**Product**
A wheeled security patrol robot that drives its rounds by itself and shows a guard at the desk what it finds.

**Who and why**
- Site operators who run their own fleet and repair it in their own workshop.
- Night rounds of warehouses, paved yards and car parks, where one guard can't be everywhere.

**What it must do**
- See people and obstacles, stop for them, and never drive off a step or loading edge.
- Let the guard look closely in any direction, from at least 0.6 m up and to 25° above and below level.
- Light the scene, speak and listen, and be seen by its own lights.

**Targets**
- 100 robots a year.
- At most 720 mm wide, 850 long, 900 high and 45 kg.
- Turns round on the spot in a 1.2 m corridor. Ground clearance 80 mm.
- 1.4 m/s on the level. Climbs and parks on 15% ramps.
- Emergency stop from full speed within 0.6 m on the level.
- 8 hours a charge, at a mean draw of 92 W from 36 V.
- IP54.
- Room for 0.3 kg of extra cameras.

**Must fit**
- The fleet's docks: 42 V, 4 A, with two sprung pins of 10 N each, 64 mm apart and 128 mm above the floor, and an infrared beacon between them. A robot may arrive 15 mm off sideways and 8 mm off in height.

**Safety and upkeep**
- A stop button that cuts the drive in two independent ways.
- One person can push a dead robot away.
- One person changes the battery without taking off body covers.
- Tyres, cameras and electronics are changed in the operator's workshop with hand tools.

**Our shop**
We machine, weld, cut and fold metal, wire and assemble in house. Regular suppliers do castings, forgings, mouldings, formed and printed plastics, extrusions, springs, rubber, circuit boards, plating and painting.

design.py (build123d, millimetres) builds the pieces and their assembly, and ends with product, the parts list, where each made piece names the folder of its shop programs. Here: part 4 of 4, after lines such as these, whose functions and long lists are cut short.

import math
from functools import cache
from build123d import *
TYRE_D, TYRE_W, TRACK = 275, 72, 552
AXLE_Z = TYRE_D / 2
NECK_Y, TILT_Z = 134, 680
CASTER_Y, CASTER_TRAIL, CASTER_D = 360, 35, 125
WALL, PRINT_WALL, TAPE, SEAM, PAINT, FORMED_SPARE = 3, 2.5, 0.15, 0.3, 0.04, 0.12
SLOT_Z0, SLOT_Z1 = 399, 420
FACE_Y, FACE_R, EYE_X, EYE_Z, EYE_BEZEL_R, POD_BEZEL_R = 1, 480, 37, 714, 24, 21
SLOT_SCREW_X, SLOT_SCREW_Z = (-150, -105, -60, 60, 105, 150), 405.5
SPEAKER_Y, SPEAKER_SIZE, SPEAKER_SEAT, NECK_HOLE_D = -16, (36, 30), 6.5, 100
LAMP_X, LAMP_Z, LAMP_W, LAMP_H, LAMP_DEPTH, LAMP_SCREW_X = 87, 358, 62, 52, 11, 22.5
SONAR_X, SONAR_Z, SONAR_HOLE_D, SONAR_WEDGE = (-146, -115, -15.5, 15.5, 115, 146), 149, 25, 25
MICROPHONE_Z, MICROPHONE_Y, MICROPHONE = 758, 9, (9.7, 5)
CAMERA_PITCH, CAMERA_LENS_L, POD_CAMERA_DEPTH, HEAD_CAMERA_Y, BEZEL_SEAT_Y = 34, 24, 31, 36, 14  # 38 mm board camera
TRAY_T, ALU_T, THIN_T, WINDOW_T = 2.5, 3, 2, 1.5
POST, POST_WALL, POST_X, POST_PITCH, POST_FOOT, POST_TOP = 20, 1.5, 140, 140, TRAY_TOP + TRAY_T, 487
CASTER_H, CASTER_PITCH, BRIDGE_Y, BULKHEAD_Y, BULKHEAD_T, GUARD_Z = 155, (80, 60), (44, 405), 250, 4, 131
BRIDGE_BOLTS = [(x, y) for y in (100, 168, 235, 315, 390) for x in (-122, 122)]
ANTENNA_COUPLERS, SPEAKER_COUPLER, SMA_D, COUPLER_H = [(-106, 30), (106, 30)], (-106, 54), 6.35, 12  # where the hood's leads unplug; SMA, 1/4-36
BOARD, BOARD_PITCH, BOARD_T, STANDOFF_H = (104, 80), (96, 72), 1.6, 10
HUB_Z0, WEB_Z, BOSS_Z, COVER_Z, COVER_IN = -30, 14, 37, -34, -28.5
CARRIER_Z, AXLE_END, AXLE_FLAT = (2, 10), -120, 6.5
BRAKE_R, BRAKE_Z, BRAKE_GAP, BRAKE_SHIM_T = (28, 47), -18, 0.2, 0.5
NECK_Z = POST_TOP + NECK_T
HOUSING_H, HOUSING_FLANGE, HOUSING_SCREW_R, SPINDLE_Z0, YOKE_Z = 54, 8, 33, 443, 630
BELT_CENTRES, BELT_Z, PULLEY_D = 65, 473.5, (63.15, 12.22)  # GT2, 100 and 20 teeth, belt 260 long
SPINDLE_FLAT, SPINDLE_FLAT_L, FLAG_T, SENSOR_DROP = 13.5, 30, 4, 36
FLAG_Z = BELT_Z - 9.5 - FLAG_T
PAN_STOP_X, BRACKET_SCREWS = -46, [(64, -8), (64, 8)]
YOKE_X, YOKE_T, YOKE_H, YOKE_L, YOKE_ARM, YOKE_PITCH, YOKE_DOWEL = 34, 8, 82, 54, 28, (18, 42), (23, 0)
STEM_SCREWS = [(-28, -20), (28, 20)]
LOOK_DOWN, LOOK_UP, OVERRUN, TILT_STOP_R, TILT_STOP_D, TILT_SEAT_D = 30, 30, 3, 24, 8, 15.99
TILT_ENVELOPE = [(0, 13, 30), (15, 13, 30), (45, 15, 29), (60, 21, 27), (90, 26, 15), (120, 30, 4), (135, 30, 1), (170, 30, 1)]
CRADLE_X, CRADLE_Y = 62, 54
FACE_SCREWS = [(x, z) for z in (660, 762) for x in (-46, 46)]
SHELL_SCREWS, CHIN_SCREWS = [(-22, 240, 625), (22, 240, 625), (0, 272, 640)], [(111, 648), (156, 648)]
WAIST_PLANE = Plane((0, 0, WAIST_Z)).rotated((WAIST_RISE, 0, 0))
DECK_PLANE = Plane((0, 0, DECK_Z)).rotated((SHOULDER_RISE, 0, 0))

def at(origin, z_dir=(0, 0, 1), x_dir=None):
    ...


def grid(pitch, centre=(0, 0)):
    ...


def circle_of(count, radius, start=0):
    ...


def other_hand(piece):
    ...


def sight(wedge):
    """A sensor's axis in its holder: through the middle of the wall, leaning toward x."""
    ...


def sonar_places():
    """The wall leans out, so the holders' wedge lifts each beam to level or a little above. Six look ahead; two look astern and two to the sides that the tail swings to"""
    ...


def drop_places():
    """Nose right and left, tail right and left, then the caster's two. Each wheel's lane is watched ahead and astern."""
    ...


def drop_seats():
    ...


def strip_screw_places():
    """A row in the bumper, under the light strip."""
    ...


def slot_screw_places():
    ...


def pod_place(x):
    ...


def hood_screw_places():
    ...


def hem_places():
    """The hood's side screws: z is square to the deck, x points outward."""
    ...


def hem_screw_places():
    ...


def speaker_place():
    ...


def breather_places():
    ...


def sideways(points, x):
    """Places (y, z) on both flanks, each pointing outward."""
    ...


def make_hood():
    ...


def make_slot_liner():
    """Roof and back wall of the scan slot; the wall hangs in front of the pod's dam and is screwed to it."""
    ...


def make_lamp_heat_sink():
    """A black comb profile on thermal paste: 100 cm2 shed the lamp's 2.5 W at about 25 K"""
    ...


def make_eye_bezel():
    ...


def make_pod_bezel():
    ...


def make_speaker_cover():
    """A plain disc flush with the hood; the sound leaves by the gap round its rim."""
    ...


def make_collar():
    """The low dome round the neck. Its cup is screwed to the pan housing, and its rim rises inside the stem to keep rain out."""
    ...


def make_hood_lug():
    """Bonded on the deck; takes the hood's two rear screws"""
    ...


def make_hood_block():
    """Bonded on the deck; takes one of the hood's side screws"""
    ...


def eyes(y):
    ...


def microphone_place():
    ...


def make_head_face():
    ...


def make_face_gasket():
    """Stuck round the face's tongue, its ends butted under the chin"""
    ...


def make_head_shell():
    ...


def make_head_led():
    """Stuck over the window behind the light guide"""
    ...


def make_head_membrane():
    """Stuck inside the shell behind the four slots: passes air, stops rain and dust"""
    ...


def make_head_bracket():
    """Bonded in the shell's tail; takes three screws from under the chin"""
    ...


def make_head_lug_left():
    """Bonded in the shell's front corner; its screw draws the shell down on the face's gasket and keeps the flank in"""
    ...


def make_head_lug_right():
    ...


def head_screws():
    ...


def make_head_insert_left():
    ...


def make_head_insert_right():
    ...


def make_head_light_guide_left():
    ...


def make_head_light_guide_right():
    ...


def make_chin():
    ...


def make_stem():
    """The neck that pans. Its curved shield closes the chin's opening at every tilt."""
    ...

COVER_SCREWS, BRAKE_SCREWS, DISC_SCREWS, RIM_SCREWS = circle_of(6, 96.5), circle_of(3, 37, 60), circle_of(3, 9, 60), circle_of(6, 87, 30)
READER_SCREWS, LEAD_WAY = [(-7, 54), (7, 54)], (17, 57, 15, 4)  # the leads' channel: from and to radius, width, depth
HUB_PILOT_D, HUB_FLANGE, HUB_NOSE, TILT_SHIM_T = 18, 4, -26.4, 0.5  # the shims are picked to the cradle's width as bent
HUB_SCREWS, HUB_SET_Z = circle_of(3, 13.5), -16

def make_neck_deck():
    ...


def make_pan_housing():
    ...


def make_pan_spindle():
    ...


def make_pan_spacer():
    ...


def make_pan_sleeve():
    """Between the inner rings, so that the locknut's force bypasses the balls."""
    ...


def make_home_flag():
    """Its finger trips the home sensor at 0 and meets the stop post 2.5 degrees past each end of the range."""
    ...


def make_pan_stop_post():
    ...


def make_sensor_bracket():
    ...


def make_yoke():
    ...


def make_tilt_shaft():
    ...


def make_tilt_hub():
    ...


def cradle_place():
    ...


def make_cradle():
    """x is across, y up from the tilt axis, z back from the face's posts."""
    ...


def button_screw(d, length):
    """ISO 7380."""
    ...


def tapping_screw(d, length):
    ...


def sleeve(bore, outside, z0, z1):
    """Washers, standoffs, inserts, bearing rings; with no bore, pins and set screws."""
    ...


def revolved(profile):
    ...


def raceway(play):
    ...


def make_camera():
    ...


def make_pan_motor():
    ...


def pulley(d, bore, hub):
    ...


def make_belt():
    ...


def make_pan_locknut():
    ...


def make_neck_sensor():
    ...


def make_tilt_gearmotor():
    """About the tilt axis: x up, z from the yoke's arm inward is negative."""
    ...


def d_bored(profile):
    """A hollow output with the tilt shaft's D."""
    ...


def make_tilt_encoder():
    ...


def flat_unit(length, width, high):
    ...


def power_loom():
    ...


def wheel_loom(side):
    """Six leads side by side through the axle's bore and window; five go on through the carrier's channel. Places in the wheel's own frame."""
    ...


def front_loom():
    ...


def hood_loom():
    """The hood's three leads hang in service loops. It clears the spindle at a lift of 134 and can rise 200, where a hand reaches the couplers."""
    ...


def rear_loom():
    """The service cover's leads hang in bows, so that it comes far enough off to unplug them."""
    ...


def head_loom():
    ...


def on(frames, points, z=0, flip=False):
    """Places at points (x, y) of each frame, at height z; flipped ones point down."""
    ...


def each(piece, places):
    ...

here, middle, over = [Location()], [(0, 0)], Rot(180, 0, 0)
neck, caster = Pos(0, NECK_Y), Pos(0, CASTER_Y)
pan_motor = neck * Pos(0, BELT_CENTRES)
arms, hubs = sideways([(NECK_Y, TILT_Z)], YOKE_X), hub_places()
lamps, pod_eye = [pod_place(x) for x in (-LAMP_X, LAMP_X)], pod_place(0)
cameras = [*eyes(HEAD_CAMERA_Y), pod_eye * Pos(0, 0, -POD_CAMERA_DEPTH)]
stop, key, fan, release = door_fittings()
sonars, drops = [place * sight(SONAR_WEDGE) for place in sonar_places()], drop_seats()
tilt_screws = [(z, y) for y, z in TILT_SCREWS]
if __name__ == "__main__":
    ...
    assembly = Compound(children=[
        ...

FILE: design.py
        *each(make_lamp_heat_sink(), [lamp * Pos(0, 0, -LAMP_DEPTH - BOARD_T) * Rot(0, 180, 0) for lamp in lamps]),  # Lamp heat sink
        *each(tapping_screw(2.2, 9.5), on(lamps, grid((2 * LAMP_SCREW_X, 0)), -LAMP_DEPTH - BOARD_T - ALU_T, True)),  # Lamp screw
        pod_eye * Pos(0, 0, -8) * make_pod_bezel(),  # Pod bezel-1
        pod_eye * Pos(0, 0, -8) * sleeve(0, 33, 5.5, 7.5),  # Pod glass-1
        *each(make_camera(), cameras),  # Camera
        *each(tapping_screw(2.2, 6.5), on(cameras, grid((CAMERA_PITCH, CAMERA_PITCH))[::3], -BOARD_T, True)),  # Camera screw

        Pos() * make_hood(),  # Hood-1
        Pos() * make_hood_lug(),  # Hood lug-1
        *each(sleeve(4, 10, -1.5, 0), on(hood_screw_places(), middle, 1.3)),  # Hood washer
        *each(tapping_screw(3.5, 13), on(hood_screw_places(), middle, 1.3)),  # Hood screw
        *each(make_hood_block(), hem_places()),  # Hood block
        *each(tapping_screw(2.9, 9.5), on(hem_screw_places(), middle, PAINT)),  # Hem screw
        *each(revolved([(0, -8), (5.6, -8), (6.15, -7), (6.15, 0), (9, 0), (9, 2), (7, 2), (7, 3), (9, 3), (8.5, 5), (5, 6.5), (0, 7)]), breather_places()),  # Breather
        Pos() * make_slot_liner(),  # Slot liner-1
        *each(tapping_screw(2.9, 9.5), slot_screw_places()),  # Slot screw
        *each(flat_unit(60, 20, 2), on(here, grid((190, 0), (0, -25)), SLOT_Z1 + PRINT_WALL)),  # Antenna
        Pos() * make_speaker_cover(),  # Speaker cover-1
        speaker_place() * Pos(0, 0, -SPEAKER_SEAT) * revolved([(0, -18), (15, -18), (15, -9), (22, -3), (25, -3), (25, 0), (22, 0), (6, -6), (0, -4)]),  # Speaker-1
        Pos() * make_collar(),  # Collar-1
        *each(button_screw(4, 10), on([neck], circle_of(4, HOUSING_SCREW_R), NECK_Z + HOUSING_FLANGE + 4)),  # Collar screw

        neck * Pos(0, 0, POST_TOP) * make_neck_deck(),  # Neck deck-1
        neck * Pos(0, 0, NECK_Z) * make_pan_housing(),  # Pan housing-1
        *each(button_screw(4, 10), on([neck], circle_of(4, HOUSING_SCREW_R, 45), POST_TOP, True)),  # Housing screw
        *each(sleeve(30, 34.6, 0, 7), [neck * Pos(0, 0, z) for z in (POST_TOP, NECK_Z + HOUSING_H - 7)]),  # Pan bearing inner
        *each(sleeve(34.8, 42, 0, 7), [neck * Pos(0, 0, z) for z in (POST_TOP, NECK_Z + HOUSING_H - 7)]),  # Pan bearing outer
        neck * Pos(0, 0, SPINDLE_Z0) * make_pan_spindle(),  # Pan spindle-1
        neck * Pos(0, 0, NECK_Z + HOUSING_H) * revolved([(19.2, 2), (24.3, -1.5), (25, -1), (21.5, 2), (25, 2.5), (25, 7.5), (19.2, 7.5)]),  # V-ring-1
        neck * Pos(0, 0, BELT_Z + 7.5) * make_pan_spacer(),  # Pan spacer-1
        neck * Pos(0, 0, POST_TOP + 7) * make_pan_sleeve(),  # Pan sleeve-1
        neck * Pos(0, 0, BELT_Z) * pulley(PULLEY_D[0], 30, 42),  # Pan pulley-1
        neck * Pos(0, 0, FLAG_Z) * make_home_flag(),  # Home flag-1
        neck * Pos(0, 0, FLAG_Z - 6) * sleeve(30, 48, 0, 6),  # Pan encoder ring-1
        neck * Pos(0, 0, FLAG_Z - 6) * over * make_pan_locknut(),  # Pan locknut-1
        neck * Pos(PAN_STOP_X, 0, POST_TOP) * make_pan_stop_post(),  # Pan stop post-1
        neck * Pos(PAN_STOP_X, 0, NECK_Z) * button_screw(6, 12),  # Post screw-1
        neck * Pos(0, 0, POST_TOP) * make_sensor_bracket(),  # Sensor bracket-1
        *each(tapping_screw(2.9, 13), on([neck], BRACKET_SCREWS, NECK_Z)),  # Bracket screw
        neck * Pos(31, 0, POST_TOP - SENSOR_DROP) * make_neck_sensor(),  # Pan encoder-1
        neck * Pos(46, 0, POST_TOP - SENSOR_DROP) * make_neck_sensor(),  # Home sensor-1
        *each(button_screw(3, 8), on([neck], [(31, 0), (46, 0)], POST_TOP - SENSOR_DROP - 4, True)),  # Sensor screw
        pan_motor * Pos(0, 0, NECK_Z) * make_pan_motor(),  # Pan motor-1
        pan_motor * Pos(0, 0, NECK_Z) * revolved([(0, -26), (2.5, -26), (2.5, 8), (12.7, 8), (12.7, 32), (2.5, 32), (2.5, 35), (0, 35)]),  # Pan rotor-1
        *each(button_screw(3, 8), on([pan_motor], grid((31, 31)), POST_TOP, True)),  # Pan motor screw
        pan_motor * Pos(0, 0, BELT_Z) * pulley(PULLEY_D[1], 5, 16),  # Motor pulley-1
        *each(sleeve(0, 4, -6, 0), [place * at((-r - 6, 0, BELT_Z - 5.5), (-1, 0, 0)) for place, r in ((neck, SPINDLE_FLAT), (pan_motor, 2.5))]),  # Pulley set screw
        neck * Pos(0, 0, BELT_Z) * make_belt(),  # Pan belt-1

        neck * Pos(0, 0, YOKE_Z) * make_yoke(),  # Yoke-1
        *each(button_screw(4, 16), on([neck], grid(YOKE_PITCH), YOKE_Z + YOKE_T)),  # Yoke screw
        neck * Pos(*YOKE_DOWEL, YOKE_Z - 7) * sleeve(0, 3, 0, 12),  # Yoke dowel-1
        neck * make_stem(),  # Stem-1
        *each(tapping_screw(2.9, 16), on([neck], STEM_SCREWS, YOKE_Z + YOKE_T)),  # Stem screw
        *each(revolved([(4, 1.1), (4, -3.9), *raceway(0)]), arms),  # Tilt bearing inner
        *each(revolved([(9, 1.1), (9, 0), (8, 0), (8, -3.9), *raceway(0.05)]), arms),  # Tilt bearing outer
        at((0, NECK_Y, TILT_Z), (1, 0, 0), (0, 0, 1)) * make_tilt_shaft(),  # Tilt shaft-1
        arms[1] * Pos(0, 0, -YOKE_T) * make_tilt_gearmotor(),  # Tilt gearmotor-1
        arms[1] * Pos(0, 0, -YOKE_T) * d_bored([(4, -25), (6, -25), (6, -16.5), (10.8, -16.5), (10.8, -8.5), (6, -8.5), (6, 0), (4, 0)]),  # Tilt output-1
        arms[0] * Pos(0, 0, -YOKE_T) * make_tilt_encoder(),  # Tilt encoder-1
        arms[0] * Pos(0, 0, -YOKE_T) * d_bored([(4, -9), (6, -9), (6, -6), (9.8, -6), (9.8, -3), (6, -3), (6, 0), (4, 0)]),  # Tilt encoder rotor-1
        *each(button_screw(3, 12), on(arms[1:], tilt_screws) + on(arms[:1], tilt_screws[:2])),  # Tilt drive screw
        *each(sleeve(0, TILT_STOP_D, 0, 40), on(arms, [(-TILT_STOP_R, 0)], -YOKE_T)),  # Tilt stop pin
        *each(sleeve(8.05, 10.5, -TILT_SHIM_T, 0), on(hubs, middle, HUB_NOSE)),  # Tilt shim
        *each(make_tilt_hub(), hubs),  # Tilt hub
        *each(sleeve(0, 4, -6, 0), [hub * at((9.5, 0, HUB_SET_Z), (1, 0, 0)) for hub in hubs]),  # Hub set screw
        *each(button_screw(3, 8), on(hubs, HUB_SCREWS, ALU_T + HUB_FLANGE)),  # Tilt hub screw
        cradle_place() * make_cradle(),  # Cradle-1
        microphone_place() * sleeve(0, MICROPHONE[0], -MICROPHONE[1], 0),  # Microphone-1
        Pos() * make_head_face(),  # Head face-1
        Pos() * make_face_gasket(),  # Face gasket-1
        *each(tapping_screw(2.9, 9.5), [at((x, CRADLE_Y + ALU_T, z), (0, 1, 0)) for x, z in FACE_SCREWS]),  # Face screw
        *each(make_eye_bezel(), eyes(BEZEL_SEAT_Y)),  # Eye bezel
        *each(sleeve(0, 39, 5.5, 7.5), eyes(BEZEL_SEAT_Y)),  # Eye glass
        Pos() * make_chin(),  # Chin-1
        *each(button_screw(3, 8), sideways(CHIN_SCREWS, CRADLE_X + ALU_T + 4)),  # Chin screw
        Pos() * make_head_shell(),  # Head shell-1
        Pos() * make_head_bracket(),  # Head bracket-1
        Pos() * make_head_lug_left(),  # Head lug left-1
        Pos() * make_head_lug_right(),  # Head lug right-1
        *each(tapping_screw(2.9, 13), [Pos(place) * over for place in head_screws()]),  # Head screw
        Pos() * make_head_insert_left(),  # Head insert left-1
        Pos() * make_head_insert_right(),  # Head insert right-1
        Pos() * make_head_light_guide_left(),  # Head light guide left-1
        Pos() * make_head_light_guide_right(),  # Head light guide right-1
        Pos() * make_head_led(),  # Head LED tape left-1
        Pos() * other_hand(make_head_led()),  # Head LED tape right-1
        Pos() * make_head_membrane(),  # Head membrane left-1
        Pos() * other_hand(make_head_membrane()),  # Head membrane right-1
    ])


# ======== The product

def made(material, finish, *names):
    return {name: {"folder": name.lower().replace(" ", "_"), "material": material, "finish": finish} for name in names}


def bought(what, *names, **more):
    return {name: {"bought": what, **more} for name in names}


def tapped(d, points, z0, z1):
    return [{"male": False, "d": d, "pitch": {3: 0.5, 4: 0.7, 6: 1, SMA_D: 0.706, 8: 1, 12: 1, 22: 1, 30: 1.5}[d], "from": [x, y, z0], "to": [x, y, z1]} for x, y in points]


def set_screw_thread(bore, hub):
    return [{"male": False, "d": 4, "pitch": 0.7, "from": [-hub / 2, 0, -5.5], "to": [-bore / 2, 0, -5.5]}]


def copies(name, count, first=1):
    return [f"{name}-{k}" for k in range(first, first + count)]


def share(k, **counts):
    """The k-th wheel's, lamp's or hub's copies of each piece."""
    return [c for name, n in counts.items() for c in copies(name.replace("_", " "), n, n * (k - 1) + 1)]


def one(*names):
    return [f"{name}-1" for name in names]


def put(what, way=None, travel=60):
    return {"put": what, **({"from": [round(v, 4) for v in way], "travel": travel} if way else {})}


def facing(place, sign=1):
    return tuple(place.z_axis.direction * sign)


UP, DOWN, LEFT, RIGHT, FRONT, REAR = (0, 0, 1), (0, 0, -1), (1, 0, 0), (-1, 0, 0), (0, -1, 0), (0, 1, 0)
SIDES = ((1, "right", RIGHT, LEFT), (2, "left", LEFT, RIGHT))  # copy, name, outward, inward
DROP_HOLDERS = share(1, Drop_sensor_holder=4, Middle_sensor_holder=2)


def wheel_steps(k, side, out, inward):
    bearing = lambda n: [f"Wheel bearing {ring}-{2 * k - 2 + n}" for ring in ("inner", "outer")]
    return [
        {"group": f"{side} hub", "steps": [put(share(k, Hub=1)), put(share(k, Magnet_ring=1, Bearing_shim=1), inward), put(bearing(2), inward), put(share(k, Tyre=1), out, 90),
                                           put(share(k, Rim_ring=1), out), put(share(k, Rim_screw=6), out)]},
        {"group": f"{side} cover", "steps": [
            put(share(k, Hub_cover=1)), put(bearing(1), out), put(share(k, Axle_seal=1), inward), put(share(k, Brake_rotor=1, Wheel_encoder_ring=1), out),
            put(share(k, Sealing_washer=3), inward), put(share(k, Brake_rotor_screw=3), inward), put([f"Hub O-ring-{k}"], out)]},
        {"group": f"{side} wheel", "steps": [
            put(share(k, Axle=1)), put(share(k, Key=1), UP), put(share(k, Lead_grommet=1), UP), put(share(k, Axle_grommet=1), inward),
            put(share(k, Stator_carrier=1), out), put(share(k, Brake_shim=1), inward, 140), put(share(k, Brake_body=1, Wheel_encoder=1), inward, 140),
            put(share(k, Brake_screw=3, Wheel_encoder_screw=2), out), put(share(k, Stator=1), inward, 140), put([f"@{side} cover"], inward, 140),
            put([f"@{side} hub"], out, 90), put(share(k, Hub_screw=6, Axle_bush=1), inward, 70), put(share(k, Wheel_disc=1), out), put(share(k, Wheel_cap=1), out), put(share(k, Disc_screw=3), out)]}]


def lamp_steps(k):
    place = pod_place(LAMP_X * (2 * k - 3))
    return {"group": f"lamp {k}", "steps": [put(share(k, Reflector=1)), put(share(k, Lamp_window=1), facing(place)),
                                            *(put(share(k, **piece), facing(place, -1)) for piece in ({"Lamp_board": 1}, {"Lamp_heat_sink": 1}, {"Lamp_screw": 2}))]}


def sensor_steps(way):
    """The sensors ahead of the axle (-1) or behind it (1) go in from inside."""
    places = [(f"{name}-{k}", seat) for k, port in enumerate(sonar_places(), 1)
              for name, seat in (("Transducer holder", port), ("Transducer sleeve", port * sight(SONAR_WEDGE)), ("Ultrasonic transducer", port * sight(SONAR_WEDGE)))]
    places += [*zip(DROP_HOLDERS, drop_places()), *zip(copies("Drop sensor", len(DROP_HOLDERS)), drop_seats())]
    return [put([name], facing(place, -1), 12) for name, place in places if place.position.Y * way > 0]


def deck_bolts(*rows):
    return [put([f"Deck {what}-{2 * row + k}" for row in rows], way, travel) for k, _, out, inward in SIDES for what, way, travel in (("bolt", out, 45), ("nut", inward, 15))]


if __name__ == "__main__":
    SILVER, BLACK, DARK, BLUE, BRIGHT = "#9a9aa0 paint", "#141416 paint", "#2a2a2d paint", "#10a8ff plastic", "#e6e6ea paint"
    PANEL_THREAD = [{"male": True, "d": 22, "pitch": 1, "from": [0, 0, 0], "to": [0, 0, -42]}]
    hands = lambda *names: [f"{name} {side}" for name in names for side in ("left", "right")]
    product = {
        "name": "Wheeled security patrol robot",
        "yearly": 100,
        "pieces": {
            **made("ABS", SILVER, "Body shell", "Head shell"), **made("ABS", BLACK, "Hood", "Bumper", "Skirt"), **made("ABS", "black plastic", "Caster bulkhead", "Battery runner"),
            **made("PA12", BLACK, "Pod", "Slot liner", "Collar", "Stem", "Chin", "Battery hatch"),
            **made("PA12", DARK, "Head face", "Plaque", "Speaker cover", "Service cover", *hands("Flank panel", "Rear vent", "Slot end")),
            **made("PA12", SILVER, *hands("Fender fitting")), **made("PA12", "#b8b8be paint", "Wheel disc"), **made("PA12", "#55555a paint", "Wheel cap"),
            **made("PA12", BRIGHT, "Reflector", *hands("Flank trim", "Head insert")),
            **made("PA12", "black plastic", "Hood lug", "Head bracket", "Service frame", "Charge block", "Sensor bracket", "Caster guard", *hands("Well liner", "Head lug")),
            **made("PA12", "black plastic", "Hood block", "Transducer holder", "Drop sensor holder", "Middle sensor holder", "Light rail", "Waist ledge rear", *hands("Waist ledge")),
            **made("resin", BLUE, *hands("Head light guide")),
            **made("acrylic", BLUE, "Front light guide", "Rear light guide", "Pod light"), **made("acrylic", "clear", "Lamp window"),
            **made("mild steel S235", "black paint", "Tray", "Caster bridge", "Upright"), **made("mild steel S235", "zinc steel", "Axle beam"),
            **made("aluminium 5052-H32", "aluminium", "Electronics deck", "Scanner deck", "Neck deck", "Shell rail", "Cradle", "Battery trough"),
            **made("aluminium 5052-H32", BLACK, "Rim ring"), **made("aluminium 6063-T6", "black anodised aluminium", "Lamp heat sink"), **made("aluminium A356", BLACK, "Hub"),
            **made("aluminium 6061-T6", "aluminium", "Axle clamp", "Stator carrier", "Pan housing", "Pan spindle", "Pan spacer", "Pan sleeve", "Yoke", "Tilt hub"),
            **made("aluminium 6061-T6", BLACK, "Hub cover", "Eye bezel", "Pod bezel"),
            **made("alloy steel 42CrMo4", "zinc steel", "Axle"), **made("stainless steel 303", "stainless steel", "Tilt shaft", "Pan stop post"),
            **made("brass C260", "nickel", "Charge contact"), **made("stainless steel 430", "stainless steel", "Home flag"), **made("rubber EPDM", "black rubber", "Caster pad", "Scanner seal"),
            **made("stainless steel 304", "stainless steel", "Brake shim"), **made("foam", "black rubber", "Battery pad"),
            **made("FR4", "green plastic", "Power board", "Base controller", "Head board"), **made("FR4", "white plastic", "Lamp board"),

            # Every machine screw and set screw without a nylon-insert nut has a dry locking patch.
            **bought("ISO7380 M3x12", "Tilt drive screw"), **bought("ISO7380 M3x14", "Wheel encoder screw"), **bought("ISO7380 M3x20", "Scanner screw"),
            **bought("ISO7380 M3x8", "Disc screw", "Rim screw", "Module screw", "Board screw", "Sensor screw", "Pan motor screw", "Tilt hub screw", "Chin screw"),
            **bought("ISO7380 M4x8", "Drive screw", "Unit screw", "Trough screw"), **bought("ISO7380 M4x10", "Floor screw", "Shell screw", "Collar screw", "Housing screw"),
            **bought("ISO7380 M4x16", "Brake screw", "Brake rotor screw", "Service screw", "Yoke screw"),
            **bought("STUD M4x12", "Contact stud"), **bought("ISO7380 M5x12", "Hatch screw"), **bought("ISO7380 M5x14", "Hub screw"), **bought("ISO7380 M5x35", "Deck bolt"),
            **bought("ISO7380 M6x16", "Bridge bolt", "Upright screw"), **bought("STUD M8x20", "Caster stud"), **bought("ISO7380 M8x50", "Clamp screw"),
            **bought("ISO10511 M4", "Contact nut"), **bought("ISO7040 M5", "Deck nut"), **bought("ISO7040 M6", "Bridge nut"), **bought("ISO7040 M8", "Caster nut"),
            **bought("TAPPING 2.2x6.5", "Camera screw"), **bought("TAPPING 2.2x9.5", "Lamp screw"), **bought("TAPPING 2.9x9.5", "Face screw", "Hem screw", "Slot screw", "Strip screw"),
            **bought("TAPPING 2.9x13", "Bracket screw", "Head screw"), **bought("TAPPING 2.9x16", "Stem screw"), **bought("TAPPING 3.5x13", "Pod screw", "Hood screw"), **bought("TAPPING 3.5x19", "Fan screw"),
            **bought("ISO4026 M4x6", "Pulley set screw", "Hub set screw"), **bought("STANDOFF M3x10", "Standoff"), **bought("INSERT M4x6", "Service insert"),
            **bought("ISO2338 3x12", "Yoke dowel"), **bought("ISO2338 8x40", "Tilt stop pin"), **bought("ISO7380 M6x12", "Post screw"),
            **bought("CLINCH M4", "Tray nut", "Unit nut", "Rail nut", "Trough nut"), **bought("CLINCH M5", "Hatch nut"),
            **bought("tinned ring terminal M4, bent 90 degrees", "Contact lug", material="copper", finish="tin", grams=1),
            **bought("shim washer 8 x 10.5 x 0.5", "Tilt shim", finish="steel", grams=0.2),
            **bought("self-adhesive closed-cell EPDM strip 12 x 5", "Deck coaming", material="foam", finish="black rubber"),
            **bought("soft closed-cell EPDM foam tape 6 x 4", "Hatch gasket", material="foam", finish="black rubber"),
            **bought("soft closed-cell EPDM foam tape 5 x 4", "Face gasket", material="foam", finish="black rubber"),
            **bought("soft closed-cell EPDM foam tape 8 x 3", "Nose gasket", material="foam", finish="black rubber"),
            **bought("self-adhesive hollow D seal 12 x 10, closed-cell EPDM sponge", "Waist seal", material="foam", finish="black rubber"),
            **bought("self-adhesive ePTFE vent membrane, IP67", *hands("Head membrane"), material="fabric", finish="black plastic", grams=1),
            **bought("push-in membrane breather for a 12 hole", "Breather", material="rubber EPDM", finish="black rubber"),
            **bought("shim ring 33 x 39.8 x 0.3", "Bearing shim", finish="steel", grams=1),
            **bought("rubber bush 16 x 27 x 10", "Axle bush", material="rubber EPDM", finish="black rubber"),
            **bought("closed-cell EPDM foam tape 10 x 2", "Service gasket", material="foam", finish="black rubber"),
            **bought("open-cell filter foam 5 thick", "Outlet filter", *hands("Vent filter"), material="foam", finish="black rubber"),
            **bought("BEARING 6203", "Wheel bearing inner", "Wheel bearing outer"),
            **bought("sealed ball bearing 6806, 30 x 42 x 7", "Pan bearing inner", "Pan bearing outer", finish="steel", grams=13),
            **bought("flanged ball bearing F688, 8 x 16 x 5", "Tilt bearing inner", "Tilt bearing outer", finish="steel", grams=2),
            **bought("parallel key DIN 6885 A 6 x 6 x 10", "Key", finish="steel", grams=3),
            **bought("weld-in tube end M6 for 20 x 20 x 1.5, unplated", "Tube insert", material="mild steel S235", finish="steel", grams=18, threads=tapped(6, middle, 0, -15)),
            **bought("large washer ISO 7093 M5, 5.3 x 15 x 1.2", "Rail washer", finish="zinc steel", grams=1.5),
            **bought("steel spacer sleeve 5.3 x 8 x 19.5", "Deck spacer", finish="zinc steel", grams=4), **bought("steel spacer ring 8.4 x 14 x 2.5", "Caster spacer", finish="zinc steel", grams=2),
            **bought("EPDM sealing washer 4 x 10 x 1.5", "Floor washer", "Shell washer", "Hood washer", material="rubber EPDM", finish="black rubber"),
            **bought("rubber sleeve grommet for a 10 hole", "Axle grommet", material="rubber", finish="black rubber"),
            **bought("rubber cable sleeve 10 x 8", "Lead grommet", material="rubber", finish="black rubber"),
            **bought("rubber grommet for a 24 hole", "Grommet", material="rubber", finish="black rubber"),
            **bought("rubber sleeve 16 x 19 x 10", "Transducer sleeve", material="rubber EPDM", finish="black rubber"),
            **bought("shaft lip seal 17 x 30 x 7", "Axle seal", material="rubber NBR", finish="black rubber"),
            **bought("ORING 173x2", "Hub O-ring", material="rubber NBR"), **bought("bonded sealing washer M4, 4.5 x 7 x 1, steel with an NBR lip", "Sealing washer", finish="zinc steel", grams=0.2),
            **bought("V-ring seal VA-40", "V-ring", material="rubber NBR", finish="black rubber"),
            **bought("puncture-proof cellular rubber tyre 275 x 72", "Tyre", material="rubber", finish="#1e1e20 rubber", grams=1150),
            **bought("frameless outer-rotor BLDC motor 36 V 200 W, 27 slots, 30 magnets, Hall sensors", "Stator", finish="copper", grams=1050),
            **bought("frameless outer-rotor BLDC motor 36 V 200 W, 27 slots, 30 magnets, Hall sensors", "Magnet ring", finish="steel", grams=360),
            **bought("spring-applied brake 36 V 6 W, 8 N m", "Brake body", finish="steel", grams=380, threads=tapped(4, BRAKE_SCREWS, CARRIER_Z[0] - BRAKE_SHIM_T, -8)),
            **bought("spring-applied brake 36 V 6 W, 8 N m", "Brake rotor", finish="steel", grams=110, threads=tapped(4, BRAKE_SCREWS, COVER_IN, -18.2)),
            **bought("magnetic ring encoder 5 V, 4096 counts", "Wheel encoder", finish="black plastic", grams=10, threads=tapped(3, READER_SCREWS, CARRIER_Z[0], -5)),
            **bought("magnetic ring encoder 5 V, 4096 counts", "Wheel encoder ring", finish="blackened steel", grams=30),
            **bought("swivel castor 125 x 32, polyurethane, double ball race", "Caster plate", "Caster fork", finish="zinc steel", grams=330),
            **bought("swivel castor 125 x 32, polyurethane, double ball race", "Caster wheel", finish="dark grey plastic", grams=300),
            **bought("lithium-ion battery 36 V 25 Ah with BMS protection, thermistor, charge port and handle", "Battery", finish="#24406e plastic", grams=4400),
            **bought("fused battery box with four 9 V alkaline cells, 36 V", "Release battery", finish="black plastic", grams=220),
            **bought("dual BLDC motor drive 36 V, 2 x 15 A, with inrush limiter, enable input, brake outputs and release input", "Motor drive", finish="aluminium", grams=420),
            **bought("fanless computer 12 V 20 W", "Computer", finish="aluminium", grams=1000),
            **bought("4G and Wi-Fi router 12 V 4 W", "Router", finish="dark grey paint", grams=220),
            **bought("DC contactor 48 V 50 A with mirror contact, coil 12 V 2 W", "Contactor", finish="black plastic", grams=130),
            **bought("three-way fuse holder with 30 A, 7.5 A and 5 A fuses, 58 V", "Fuse holder", finish="black plastic", grams=35),
            **bought("audio amplifier 12 V 5 W", "Amplifier", finish="dark grey paint", grams=40),
            **bought("inertial sensor 5 V", "Inertial sensor", finish="red plastic", grams=20),
            **bought("ultrasonic ranging module, 12 channels, RS-485, 12 V 1 W", "Ultrasonic controller", finish="black plastic", grams=35),
            **bought("adhesive nylon cable clip for an 11 mm loom", "Loom clip", finish="white plastic", grams=2),
            **bought("sealed laser time-of-flight sensor 12 x 20, 2 m, 100 Hz, analogue output, 5 V 0.2 W", "Drop sensor", finish="black plastic", grams=8),
            **bought("sealed infrared beacon receiver 12 x 20, 5 V", "Beacon receiver", finish="black plastic", grams=5),
            **bought("planar laser scanner 5 V 2 W, 30 m", "Laser scanner", finish="black plastic", grams=180),
            **bought("board camera 38 x 38 with M12 lens, 5 V 1 W", "Camera", finish="black plastic", grams=22),
            **bought("waterproof ultrasonic transducer 40 kHz, 16 mm", "Ultrasonic transducer", finish="#303034 plastic", grams=5),
            **bought("glass window 39 x 2", "Eye glass", material="glass", finish="clear"), **bought("glass window 33 x 2", "Pod glass", material="glass", finish="clear"),
            **bought("blue LED tape, sleeved IP65, 12 V 1 W", "Front LED tape", finish="white plastic", grams=6), **bought("blue LED tape, sleeved IP65, 12 V 3 W", "Rear LED tape", finish="white plastic", grams=20),
            **bought("blue COB LED strip 200 x 4, 12 V 1 W", "Pod LED bar", finish="white plastic", grams=2), **bought("blue side-bend LED tape 150 x 6, 12 V 0.5 W", *hands("Head LED tape"), finish=BLUE, grams=1.5),
            **bought("emergency stop button 22 mm, latching, 3 NC", "Stop button", finish="red plastic", grams=55, threads=PANEL_THREAD),
            **bought("key switch 22 mm, 48 V 10 A", "Main switch", finish="chrome", grams=60, threads=PANEL_THREAD),
            **bought("panel nut M22 x 1", "Panel nut", finish="black plastic", grams=3, threads=tapped(22, middle, -4.5, -9.5)),
            **bought("sealed momentary push button 12 mm, 48 V 2 A", "Release button", finish="yellow plastic", grams=8, threads=[{**PANEL_THREAD[0], "d": 12, "to": [0, 0, -22]}]),
            **bought("panel nut M12 x 1", "Release nut", finish="nickel", grams=2, threads=tapped(12, middle, -4, -7)),
            **bought("fan 60 x 10, 12 V 1 W", "Fan", finish="black plastic", grams=25),
            **bought("waterproof loudspeaker 50 mm, polyester cone, IP67, 8 ohm 5 W", "Speaker", finish="black plastic", grams=55), **bought("waterproof electret microphone 9.7 mm", "Microphone", finish="aluminium", grams=1),
            **bought("adhesive antenna 60 x 20", "Antenna", finish="black plastic", grams=4),
            **bought("SMA bulkhead coupler, jack to jack", "Antenna coupler", finish="brass", grams=4, threads=[{**tapped(SMA_D, middle, 0, -COUPLER_H)[0], "male": True}]),
            **bought("keyed M8 bulkhead coupler, 3 poles", "Audio coupler", finish="nickel", grams=7, threads=[{**tapped(8, middle, 0, -COUPLER_H)[0], "male": True}]),
            **bought("panel nut 1/4-36", "Antenna coupler nut", finish="brass", grams=0.4, threads=tapped(SMA_D, middle, 0, -2)),
            **bought("panel nut M8 x 1", "Audio coupler nut", finish="nickel", grams=0.6, threads=tapped(8, middle, 0, -2)),
            **bought("stepper motor NEMA 17, 12 V 1.2 A, 0.4 N m", "Pan motor", finish="black paint", grams=220, threads=tapped(3, grid((31, 31)), 0, 5)),
            **bought("stepper motor NEMA 17, 12 V 1.2 A, 0.4 N m", "Pan rotor", finish="steel", grams=70),
            **bought("GT2 pulley, 100 teeth, bore 30", "Pan pulley", finish="aluminium", grams=65, threads=set_screw_thread(30, 42)),
            **bought("GT2 pulley, 20 teeth, bore 5", "Motor pulley", finish="aluminium", grams=6, threads=set_screw_thread(5, 16)),
            **bought("GT2 toothed belt 260 x 6", "Pan belt", material="rubber", finish="black rubber"),
            **bought("bearing locknut KMK 6 with locking insert, M30 x 1.5", "Pan locknut", finish="steel", grams=60, threads=tapped(30, middle, 0, 9)),
            **bought("absolute magnetic ring encoder 5 V, bore 30", "Pan encoder ring", finish="blackened steel", grams=35),
            **bought("absolute magnetic ring encoder 5 V, bore 30", "Pan encoder", finish="black plastic", grams=4, threads=tapped(3, middle, 0, 5.5)),
            **bought("inductive home sensor 5 V", "Home sensor", finish="black plastic", grams=4, threads=tapped(3, middle, 0, 5.5)),
            **bought("self-locking worm gear motor 12 V 6 W, 12:1 spur and 50:1 worm, 2 N m, hollow D output with a 3 N m slip clutch", "Tilt gearmotor", finish="zinc steel", grams=150, threads=tapped(3, tilt_screws, 0, -6)),
            **bought("self-locking worm gear motor 12 V 6 W, 12:1 spur and 50:1 worm, 2 N m, hollow D output with a 3 N m slip clutch", "Tilt output", finish="brass", grams=25),
            **bought("hollow-shaft absolute encoder 5 V, bore 8", "Tilt encoder", finish="black plastic", grams=12, threads=tapped(3, tilt_screws[:2], 0, -6)),
            **bought("hollow-shaft absolute encoder 5 V, bore 8", "Tilt encoder rotor", finish="black plastic", grams=2),
        },
        "bodies": {
            "chassis": [],
            **{f"{side} wheel": share(k, Hub=1, Hub_cover=1, Hub_screw=6, Magnet_ring=1, Brake_rotor=1, Brake_rotor_screw=3, Sealing_washer=3, Wheel_encoder_ring=1, Wheel_bearing_outer=2,
                                      Axle_seal=1, Bearing_shim=1, Tyre=1, Rim_ring=1, Rim_screw=6, Wheel_disc=1, Disc_screw=3, Wheel_cap=1) + [f"Hub O-ring-{k}"] for k, side, *_ in SIDES},
            "caster fork": one("Caster fork"), "caster wheel": one("Caster wheel"),
            "pan rotor": one("Pan rotor", "Motor pulley") + ["Pulley set screw-2"],
            "neck": one("Pan spindle", "V-ring", "Pan spacer", "Pan sleeve", "Pan pulley", "Pulley set screw", "Home flag", "Pan encoder ring", "Pan locknut", "Yoke", "Yoke dowel", "Stem",
                        "Tilt gearmotor", "Tilt encoder") + share(1, Tilt_stop_pin=2, Pan_bearing_inner=2, Yoke_screw=4, Stem_screw=2, Tilt_bearing_outer=2, Tilt_drive_screw=6),
            "head": one("Tilt shaft", "Tilt output", "Tilt encoder rotor", "Cradle", "Head board", "Microphone", "Head face", "Face gasket", "Chin", "Head shell", "Head bracket",
                        *hands("Head lug", "Head insert", "Head light guide", "Head LED tape", "Head membrane"))
            + share(1, Tilt_bearing_inner=2, Tilt_shim=2, Tilt_hub=2, Hub_set_screw=2, Tilt_hub_screw=6, Face_screw=4, Eye_bezel=2, Eye_glass=2, Camera=2, Camera_screw=4, Chin_screw=4, Head_screw=5)
            + copies("Standoff", 4, 9) + copies("Board screw", 4, 9),
        },
        "joins": [
            *([f"{a}-{k}", f"{b}-{k}", how] for k in (1, 2) for a, b, how in (
                ("Stator carrier", "Axle", "press"), ("Stator", "Stator carrier", "glue"), ("Magnet ring", "Hub", "glue"), ("Tyre", "Hub", "press"),
                ("Axle seal", "Hub cover", "press"), ("Wheel encoder ring", "Hub cover", "glue"), ("Wheel cap", "Wheel disc", "glue"),
                ("Lead grommet", "Axle", "press"), ("Axle grommet", "Axle", "press"), ("Axle bush", "Axle", "press"),
                ("Lamp window", "Reflector", "glue"), ("Eye glass", "Eye bezel", "glue"))),
            *([f"Contact stud-{n}", f"Charge contact-{(n + 1) // 2}", "press"] for n in range(1, 5)),
            *([f"Wheel bearing outer-{n}", f"{'Hub cover' if n % 2 else 'Hub'}-{(n + 1) // 2}", "press"] for n in range(1, 5)),
            ["Loom clip-1", "Upright-4", "glue"], ["Loom clip-2", "Upright-3", "glue"], ["Loom clip-3", "Electronics deck-1", "glue"], ["Loom clip-4", "Tray-1", "glue"],
            *([f"Tube insert-{n + 1}", f"Upright-{n % 4 + 1}", "weld"] for n in range(8)),  # TIG round the end, dressed flush before the powder coat
            *([f"Rail nut-{n + 1}", f"Shell rail-{n // 3 + 1}", "press"] for n in range(6)),
            *([f"{a}-{n + 1}", f"{b}-{n + 1}", "press"] for n in range(len(sonars)) for a, b in (("Ultrasonic transducer", "Transducer sleeve"), ("Transducer sleeve", "Transducer holder"))),
            *([f"Drop sensor-{n}", holder, "glue"] for n, holder in enumerate(DROP_HOLDERS, 1)),
            *([piece, f"{host}-1", how] for host, how, pieces in (
                ("Tray", "press", copies("Tray nut", 14)), ("Battery trough", "press", share(1, Trough_nut=6, Hatch_nut=2)), ("Battery trough", "glue", one("Battery pad")),
                ("Electronics deck", "press", share(1, Standoff=8, Unit_nut=8)), ("Cradle", "press", copies("Standoff", 4, 9)), ("Electronics deck", "glue", copies("Battery runner", 2)),
                ("Caster bridge", "glue", one("Caster bulkhead")), ("Caster bridge", "press", copies("Caster stud", 4)), ("Charge block", "glue", share(1, Charge_contact=2, Beacon_receiver=1)),
                ("Bumper", "glue", share(1, Front_light_guide=1, Transducer_holder=6, Drop_sensor_holder=2, Middle_sensor_holder=1)),
                ("Skirt", "glue", one("Rear light guide", "Charge block", "Caster guard", "Hatch gasket") + copies("Transducer holder", 4, 7) + share(2, Drop_sensor_holder=2, Middle_sensor_holder=1)),
                ("Body shell", "glue", share(1, Pod=1, Pod_light=1, Deck_coaming=1, Hood_block=6)),  # the pod is bedded in sealant
                ("Front light guide", "glue", one("Front LED tape", "Nose gasket", "Light rail")), ("Rear light guide", "glue", one("Rear LED tape", "Waist seal")),
                ("Body shell", "glue", one("Plaque", "Service frame", "Service gasket", "Hood lug", "Waist ledge rear", *hands("Flank panel", "Flank trim", "Rear vent", "Fender fitting", "Well liner", "Waist ledge"))),
                ("Body shell", "press", one(*hands("Vent filter"))), ("Service cover", "press", one("Outlet filter")), ("Laser scanner", "press", one("Scanner seal")),
                ("Service frame", "press", copies("Service insert", 4)),  # knurled and melted in
                ("Pod", "glue", one("Pod LED bar", "Pod bezel", *hands("Slot end")) + copies("Reflector", 2)), ("Pod bezel", "glue", one("Pod glass")),
                ("Hood", "glue", one("Slot liner", "Speaker cover", "Collar")), ("Speaker cover", "glue", one("Speaker")), ("Slot liner", "glue", copies("Antenna", 2)),
                ("Pan housing", "press", copies("Pan bearing outer", 2)), ("Pan spindle", "press", one("V-ring", "Yoke dowel")), ("Hood", "press", copies("Breather", 2)),
                ("Yoke", "press", share(1, Tilt_stop_pin=2, Tilt_bearing_outer=2)),
                ("Head face", "glue", share(1, Eye_bezel=2, Microphone=1, Face_gasket=1)),
                ("Head shell", "glue", one("Head bracket", *hands("Head lug", "Head insert", "Head light guide", "Head LED tape", "Head membrane")))) for piece in pieces),
        ],
        "joints": [
            *({"name": f"{side} wheel", "type": "hinge", "on": "chassis", "moves": f"{side} wheel", "at": [out[0] * TRACK / 2, 0, AXLE_Z], "axis": [1, 0, 0]} for _, side, out, _ in SIDES),
            {"name": "caster swivel", "type": "hinge", "on": "chassis", "moves": "caster fork", "at": [0, CASTER_Y, CASTER_H - 16], "axis": [0, 0, 1]},
            {"name": "caster roll", "type": "hinge", "on": "caster fork", "moves": "caster wheel", "at": [0, CASTER_Y + CASTER_TRAIL, CASTER_D / 2], "axis": [1, 0, 0]},
            {"name": "pan", "type": "hinge", "on": "chassis", "moves": "neck", "at": [0, NECK_Y, NECK_Z + HOUSING_H / 2], "axis": [0, 0, 1], "range": [-170, 170]},
            {"name": "pan rotor", "type": "hinge", "on": "chassis", "moves": "pan rotor", "at": [0, NECK_Y + BELT_CENTRES, NECK_Z], "axis": [0, 0, 1]},
            # The range is the joint's own; the controller keeps pan and tilt inside the envelope. Should it fail, or a hand push the head,
            # the gearmotor's clutch slips at about 20 N on the covers, and the encoder on the shaft keeps the angle.
            {"name": "tilt", "type": "hinge", "on": "neck", "moves": "head", "at": [0, NECK_Y, TILT_Z], "axis": [1, 0, 0], "range": [-LOOK_UP, LOOK_DOWN],
             "envelope": [{"pan": pan, "range": [-up, down]} for pan, up, down in TILT_ENVELOPE]},
        ],
        "couples": [{"follows": "pan rotor", "drive": "pan", "between": ["Motor pulley-1", "Pan pulley-1"], "belt": "Pan belt-1"}],
        # Stopping from 1.58 m/s takes 80 to react and 480 on the brakes alone; the drop sensors watch each wheel's lane 710 or more ahead of it.
        # On a descent of over 2% the speed is held to 1 m/s, which stops in 560 on a 15% ramp; astern and on the spot it is 0.3 m/s.
        # The motors brake with 10 N m at most, and never together with the brakes; the caster would lift at 14.
        "drives": [
            *({"joint": f"{side} wheel", "by": share(k, Stator=1, Magnet_ring=1), "rated": 6, "peak": 15, "speed": 660, "brake": True} for k, side, *_ in SIDES),
            {"joint": "pan", "by": ["Pan motor-1", "Pan rotor-1"], "rated": 1, "peak": 1.8, "speed": 60},
            {"joint": "tilt", "by": ["Tilt gearmotor-1", "Tilt output-1"], "rated": 2, "peak": 2.4, "speed": 30},
        ],
        "rolls": {"along": [0, -1, 0], "wheels": [["right wheel", "Tyre-1"], ["left wheel", "Tyre-2"], ["caster roll", "Caster wheel-1"]]},
        "tools": [{"on": "Head face-1", "at": [0, FACE_Y, EYE_Z], "payload_kg": 0.3}],  # an allowance for heavier cameras; the robot carries no load

        # Rails. 36 V 30 A: battery, fuse, contactor, motor drive (2 x 4 mm2). 36 V 3 A: 5 A fuse, key switch, power board, which makes three rails of 12 V 2.9 A.
        #   A: computer, router and amplifier, 2.4 A. B: base controller with contactor, lights, fan, ranging and head logic, 1.9 A. C: pan 1.7 A and tilt 0.95 A at their limits.
        #   5 V 1 A: a converter on the base controller feeds its logic, its sensors and the scanner, 0.8 A. Plugs that fit each other carry the same voltage on the same pins.
        #   Fuses: 3.15 A to the computer and on rails B and C, 1 A to router and amplifier, 1.25 A to the tilt drive, 0.75 A on each other 12 V lead.
        #   42 V 4 A: dock contacts, blocking diode on the power board, 7.5 A fuse beside the battery, its charge port; its negative stays apart from ground, so that the BMS can end the charge.
        # Wheels: the motor drive feeds three phases (1.5 mm2, 15 A peak) and the brake, and reads Hall sensors and encoder, through the hollow axle.
        # Stop: one contact of the button lies in the contactor's coil circuit, one straight in the drive's enable; either closes the brakes. The third cuts the neck motors' rail C.
        #   The base controller can drop coil and enable too. It reads all three and the contactor's mirror contact, and won't restart if they disagree.
        # Release: while its button is held, the release battery opens both brakes (36 V 0.33 A) with all else dead, and the robot can be pushed.
        # Pan: A4988 on the base controller, which also reads pan encoder, home, drop and inertial sensors, beacon receiver and dock voltage, and switches lamps, light strips and fan.
        # Tilt: DRV8871 on the head board, which reads the tilt encoder and lights the head. Its supply and both eye cameras' cables twist in the spindle's bore.
        # RS-485 joins computer, base controller, motor drive, ultrasonic controller and head board. The cameras take 5 V from the computer's USB.
        "cables": [*power_loom(), *wheel_loom(-1), *wheel_loom(1), *front_loom(), *hood_loom(), *rear_loom(), *head_loom()],
        "order": [
            *(step for side in SIDES for step in wheel_steps(*side)), lamp_steps(1), lamp_steps(2),
            *({"group": f"upright {k}", "steps": [put([f"Upright-{k}"]), put([f"Tube insert-{k}"], DOWN), put([f"Tube insert-{k + 4}"], UP),
                                                  put([f"Deck spacer-{n}" for n in spacers], LEFT)]} for k, spacers in enumerate(((1, 5, 7), (2, 6, 8), (3, 9), (4, 10)), 1)),
            {"group": "caster", "steps": [put(one("Caster bridge")), put(copies("Caster stud", 4), UP), put(share(1, Caster_pad=1, Caster_spacer=4), DOWN),
                                          put(one("Caster plate", "Caster fork", "Caster wheel"), DOWN), put(copies("Caster nut", 4), DOWN), put(one("Caster bulkhead"), DOWN)]},
            *({"group": f"{side} rail", "steps": [put(share(k, Shell_rail=1)), put(share(k, Rail_nut=3), -DECK_PLANE.z_dir)]} for k, side, *_ in SIDES),
            {"group": "trough", "steps": [put(one("Battery trough")), put(copies("Trough nut", 6), DOWN), put(copies("Hatch nut", 2), FRONT), put(one("Battery pad"), REAR)]},
            {"group": "electronics", "steps": [
                put(one("Electronics deck")), put(share(1, Standoff=8, Unit_nut=8), DOWN), put(copies("Grommet", 2), UP),
                put(copies("Battery runner", 2), DOWN), put(["@trough"], DOWN), put(copies("Trough screw", 6), UP),
                put(one("Computer", "Router", "Contactor", "Fuse holder", "Release battery", "Amplifier", "Inertial sensor", "Ultrasonic controller", "Power board", "Base controller"), UP),
                put(share(1, Unit_screw=8, Module_screw=10, Board_screw=8) + ["Loom clip-3"], UP)]},
            {"group": "scanner deck", "steps": [put(one("Scanner deck")), put(share(1, Antenna_coupler=2, Audio_coupler=1), UP), put(share(1, Antenna_coupler_nut=2, Audio_coupler_nut=1), DOWN)]},
            {"group": "spindle", "steps": [put(one("Pan spindle")), put(one("Yoke dowel"), UP), put(one("V-ring"), DOWN, 120)]},
            {"group": "pan sensors", "steps": [put(one("Sensor bracket")), put(one("Pan encoder", "Home sensor"), UP), put(copies("Sensor screw", 2), DOWN)]},
            {"group": "pan unit", "steps": [
                put(one("Pan housing")), put(["Pan bearing inner-1", "Pan bearing outer-1"], DOWN), put(one("Pan sleeve"), UP), put(["Pan bearing inner-2", "Pan bearing outer-2"], UP),
                put(one("Neck deck"), DOWN), put(copies("Housing screw", 4), DOWN), put(["@spindle"], UP, 120),
                put(one("Pan motor", "Pan rotor"), UP), put(copies("Pan motor screw", 4), DOWN), put(one("Pan spacer"), DOWN), put(one("Pan pulley", "Motor pulley"), DOWN),
                put(copies("Pulley set screw", 2), RIGHT, 15), {"put": one("Pan belt"), "in_place": "wound"},  # endless, slipped over the flanges with the motor slid in
                *(put(one(name), DOWN) for name in ("Home flag", "Pan encoder ring", "Pan locknut")), put(["@pan sensors"], DOWN), put(copies("Bracket screw", 2), UP),
                put(one("Pan stop post"), DOWN), put(one("Post screw"), UP)]},
            {"group": "bumper", "steps": [
                put(one("Bumper")), *sensor_steps(-1), put(one("Light rail"), UP), *(put([f"Strip screw-{k}"], facing(place)) for k, place in enumerate(strip_screw_places(), 1)),
                put(one("Front light guide"), UP), put(one("Front LED tape"), REAR), put(one("Nose gasket"), UP)]},
            *({"group": f"contact {k}", "steps": [put(share(k, Charge_contact=1)), put(share(k, Contact_stud=2), REAR)]} for k in (1, 2)),
            {"group": "contacts", "steps": [put(one("Charge block")), put(["@contact 1"], REAR), put(["@contact 2"], REAR), put(one("Beacon receiver"), REAR),
                                            put(copies("Contact lug", 2), FRONT), put(copies("Contact nut", 4), FRONT)]},
            {"group": "skirt", "steps": [put(one("Skirt")), *sensor_steps(1), put(one("Caster guard"), FRONT), put(["@contacts"], REAR), put(one("Hatch gasket"), REAR),
                                         put(one("Rear light guide"), UP), put(one("Rear LED tape", "Waist seal"), WAIST_PLANE.z_dir)]},
            {"group": "pod", "steps": [
                put(one("Pod")), *(put([f"@lamp {k + 1}"], facing(lamp)) for k, lamp in enumerate(lamps)), put(one("Pod bezel"), facing(pod_eye)), put(one("Pod glass"), facing(pod_eye)),
                put(["Camera-3"], facing(pod_eye, -1), 120), put(copies("Camera screw", 2, 5), facing(pod_eye, -1)), put(one("Pod LED bar"), FRONT),
                put(one(*hands("Slot end")), UP)]},
            {"group": "body", "steps": [
                put(one("Body shell")), put(one("Plaque"), FRONT), put(one("Service frame"), FRONT), put(one("Hood lug", *hands("Fender fitting")) + copies("Hood block", 6), UP), put(copies("Service insert", 4), REAR),
                *(put(one(f"{name} {side}"), out) for _, side, out, _ in SIDES for name in ("Flank panel", "Flank trim", "Rear vent")),
                put(one("Waist ledge rear"), DOWN), put(one(*hands("Well liner", "Waist ledge")), DOWN),
                put(one(*hands("Vent filter")), FRONT), put(one("Service gasket"), REAR), put(["@pod"], UP), put(copies("Pod screw", 4), -DECK_PLANE.z_dir),
                put(one("Pod light"), FRONT), put(one("Deck coaming"), UP)]},
            {"group": "liner", "steps": [put(one("Slot liner")), put(copies("Antenna", 2), UP)]},
            {"group": "hood", "steps": [
                put(one("Hood")), put(one("Speaker cover"), DOWN, 120), put(one("Speaker"), facing(speaker_place(), -1)), put(["@liner"], DOWN), put(one("Collar"), UP, 120),
                *(put([f"Breather-{k}"], facing(place)) for k, place in enumerate(breather_places(), 1))]},
            {"group": "door", "steps": [
                put(one("Service cover")), put(one("Stop button"), facing(stop)), put(one("Main switch"), facing(key)), put(["Panel nut-1"], facing(stop, -1)), put(["Panel nut-2"], facing(key, -1)),
                put(one("Release button"), facing(release)), put(one("Release nut"), facing(release, -1)),
                put(one("Outlet filter"), facing(fan, -1)), put(one("Fan"), facing(fan, -1)), put(copies("Fan screw", 4), facing(fan, -1))]},
            {"group": "face", "steps": [put(one("Head face")), put(one("Face gasket"), REAR), put(copies("Eye bezel", 2), FRONT), put(copies("Eye glass", 2), FRONT),
                                        put(share(1, Camera=2, Microphone=1), REAR), put(copies("Camera screw", 4), REAR)]},
            {"group": "cradle", "steps": [
                put(one("Cradle")), put(copies("Standoff", 4, 9), FRONT), put(one("Head board"), REAR), put(copies("Board screw", 4, 9), REAR),
                put(["@face"], FRONT), put(copies("Face screw", 4), REAR)]},
            # The shaft goes into the open yoke while gearmotor and encoder still float, and is their pilot; the hubs then enter the cradle's reamed bores from outside.
            {"group": "head", "steps": [
                put(one("Yoke")), *(put(share(k, Tilt_bearing_inner=1, Tilt_bearing_outer=1), out) for k, _, out, _ in SIDES),
                put(one("Tilt gearmotor", "Tilt output"), UP), put(one("Tilt encoder", "Tilt encoder rotor"), UP), put(one("Tilt shaft"), LEFT, 150),
                put(copies("Tilt drive screw", 4), LEFT), put(copies("Tilt drive screw", 2, 5), RIGHT), put(one("Stem"), DOWN, 90), put(copies("Stem screw", 2), UP),
                *(put(share(k, Tilt_shim=1), out) for k, _, out, _ in SIDES), put(["@cradle"], UP, 160),
                *(put(share(k, **pieces), out) for k, _, out, _ in SIDES for pieces in ({"Tilt_hub": 1}, {"Tilt_hub_screw": 3, "Tilt_stop_pin": 1})), put(copies("Hub set screw", 2), UP),
                put(one("Chin"), DOWN, 120), *(put(share(k, Chin_screw=2), out) for k, _, out, _ in SIDES)]},
            {"group": "head shell", "steps": [put(one("Head shell")), put(one("Head bracket", *hands("Head lug")), DOWN), *(step for _, side, out, inward in SIDES for step in (
                put(one(f"Head LED tape {side}", f"Head membrane {side}"), inward), put(one(f"Head light guide {side}"), out), put(one(f"Head insert {side}"), out)))]},

            put(one("Tray")), put(copies("Tray nut", 10), UP), put(copies("Tray nut", 4, 11), DOWN),
            put(["@caster"], UP, 180), put(copies("Bridge bolt", len(BRIDGE_BOLTS)), DOWN), put(copies("Bridge nut", len(BRIDGE_BOLTS)), UP),
            put(one("Motor drive"), UP), put(copies("Drive screw", 4) + ["Loom clip-4"], UP), put(copies("Axle clamp", 2), UP),
            *(put([f"@{side} wheel"], out, 80) for _, side, out, _ in SIDES), put(one("Axle beam"), UP), put(copies("Clamp screw", 8), DOWN),
            *(put([f"@upright {k}"], UP) for k in range(1, 5)), put(copies("Upright screw", 4), DOWN),
            put(["@electronics"], UP, 300), *deck_bolts(0, 1), put(["@scanner deck"], UP, 170), *(put([f"@{side} rail"], out) for _, side, out, _ in SIDES),
            *(put(share(k, Rail_washer=1), inward, 15) for k, _, _, inward in SIDES), *deck_bolts(2, 3, 4),
            put(["Loom clip-1"], RIGHT, 20), put(["Loom clip-2"], LEFT, 20), put(["@pan unit"], UP), put(copies("Upright screw", 4, 5), UP),
            put(["@bumper"], FRONT, 200), put(["@skirt"], REAR, 480), put(copies("Floor washer", 10), DOWN), put(copies("Floor screw", 10), DOWN),
            put(["@body"], UP, 460), put(copies("Shell washer", 6), DECK_PLANE.z_dir), put(copies("Shell screw", 6), DECK_PLANE.z_dir),
            put(one("Laser scanner"), UP), put(copies("Scanner screw", 4), UP), put(one("Scanner seal"), UP), put(["@hood"], UP, 260), put(copies("Collar screw", 4), UP, 150),
            *(put([f"Hood {name}-{k + 1}"], facing(place)) for k, place in enumerate(hood_screw_places()) for name in ("washer", "screw")),
            *(put([f"Hem screw-{k}"], facing(place)) for k, place in enumerate(hem_screw_places(), 1)), put(copies("Slot screw", len(SLOT_SCREW_X)), FRONT, 120),
            put(["@head"], UP, 100), put(copies("Yoke screw", 4), UP, 180), put(["@head shell"], UP, 200),
            put(copies("Head screw", 5), DOWN, 22),  # the head is panned so that each in turn stands over the hood's low end
            put(["@door"], REAR, 100), put(copies("Service screw", 4), REAR),
            put(one("Battery"), REAR, 420), put(one("Battery hatch"), REAR, 90), put(copies("Hatch screw", 2), REAR, 70),
        ],
        "show": [{"move": {"roll": 500}, "seconds": 1.2}, {"move": {"pan": -85, "tilt": -12}, "seconds": 1.5}, {"light": True, "seconds": 0.3},
                 {"move": {"pan": 90, "tilt": 0}, "seconds": 3}, {"move": {"pan": 0, "tilt": 20}, "seconds": 1.5}, {"move": {"roll": 1000, "tilt": 0}, "seconds": 1.2}],
        # IP54 is the aim for its class. Hubs, axles, neck, face, waist, scanner, service cover and battery hatch are sealed, the vents filtered, and the deck window has a coaming; the other covers only lap
        # On patrol: units and light strips 47 W through the converters, brakes 12, rolling 17, lamps 9, neck and boards 7. 85% of the 900 Wh last 8.3 hours.
        "spec": {"grams": 40000, "size": [650, 745, 796], "volts": 36, "watts": 92, "run_hours": 8, "ip": 54},
    }
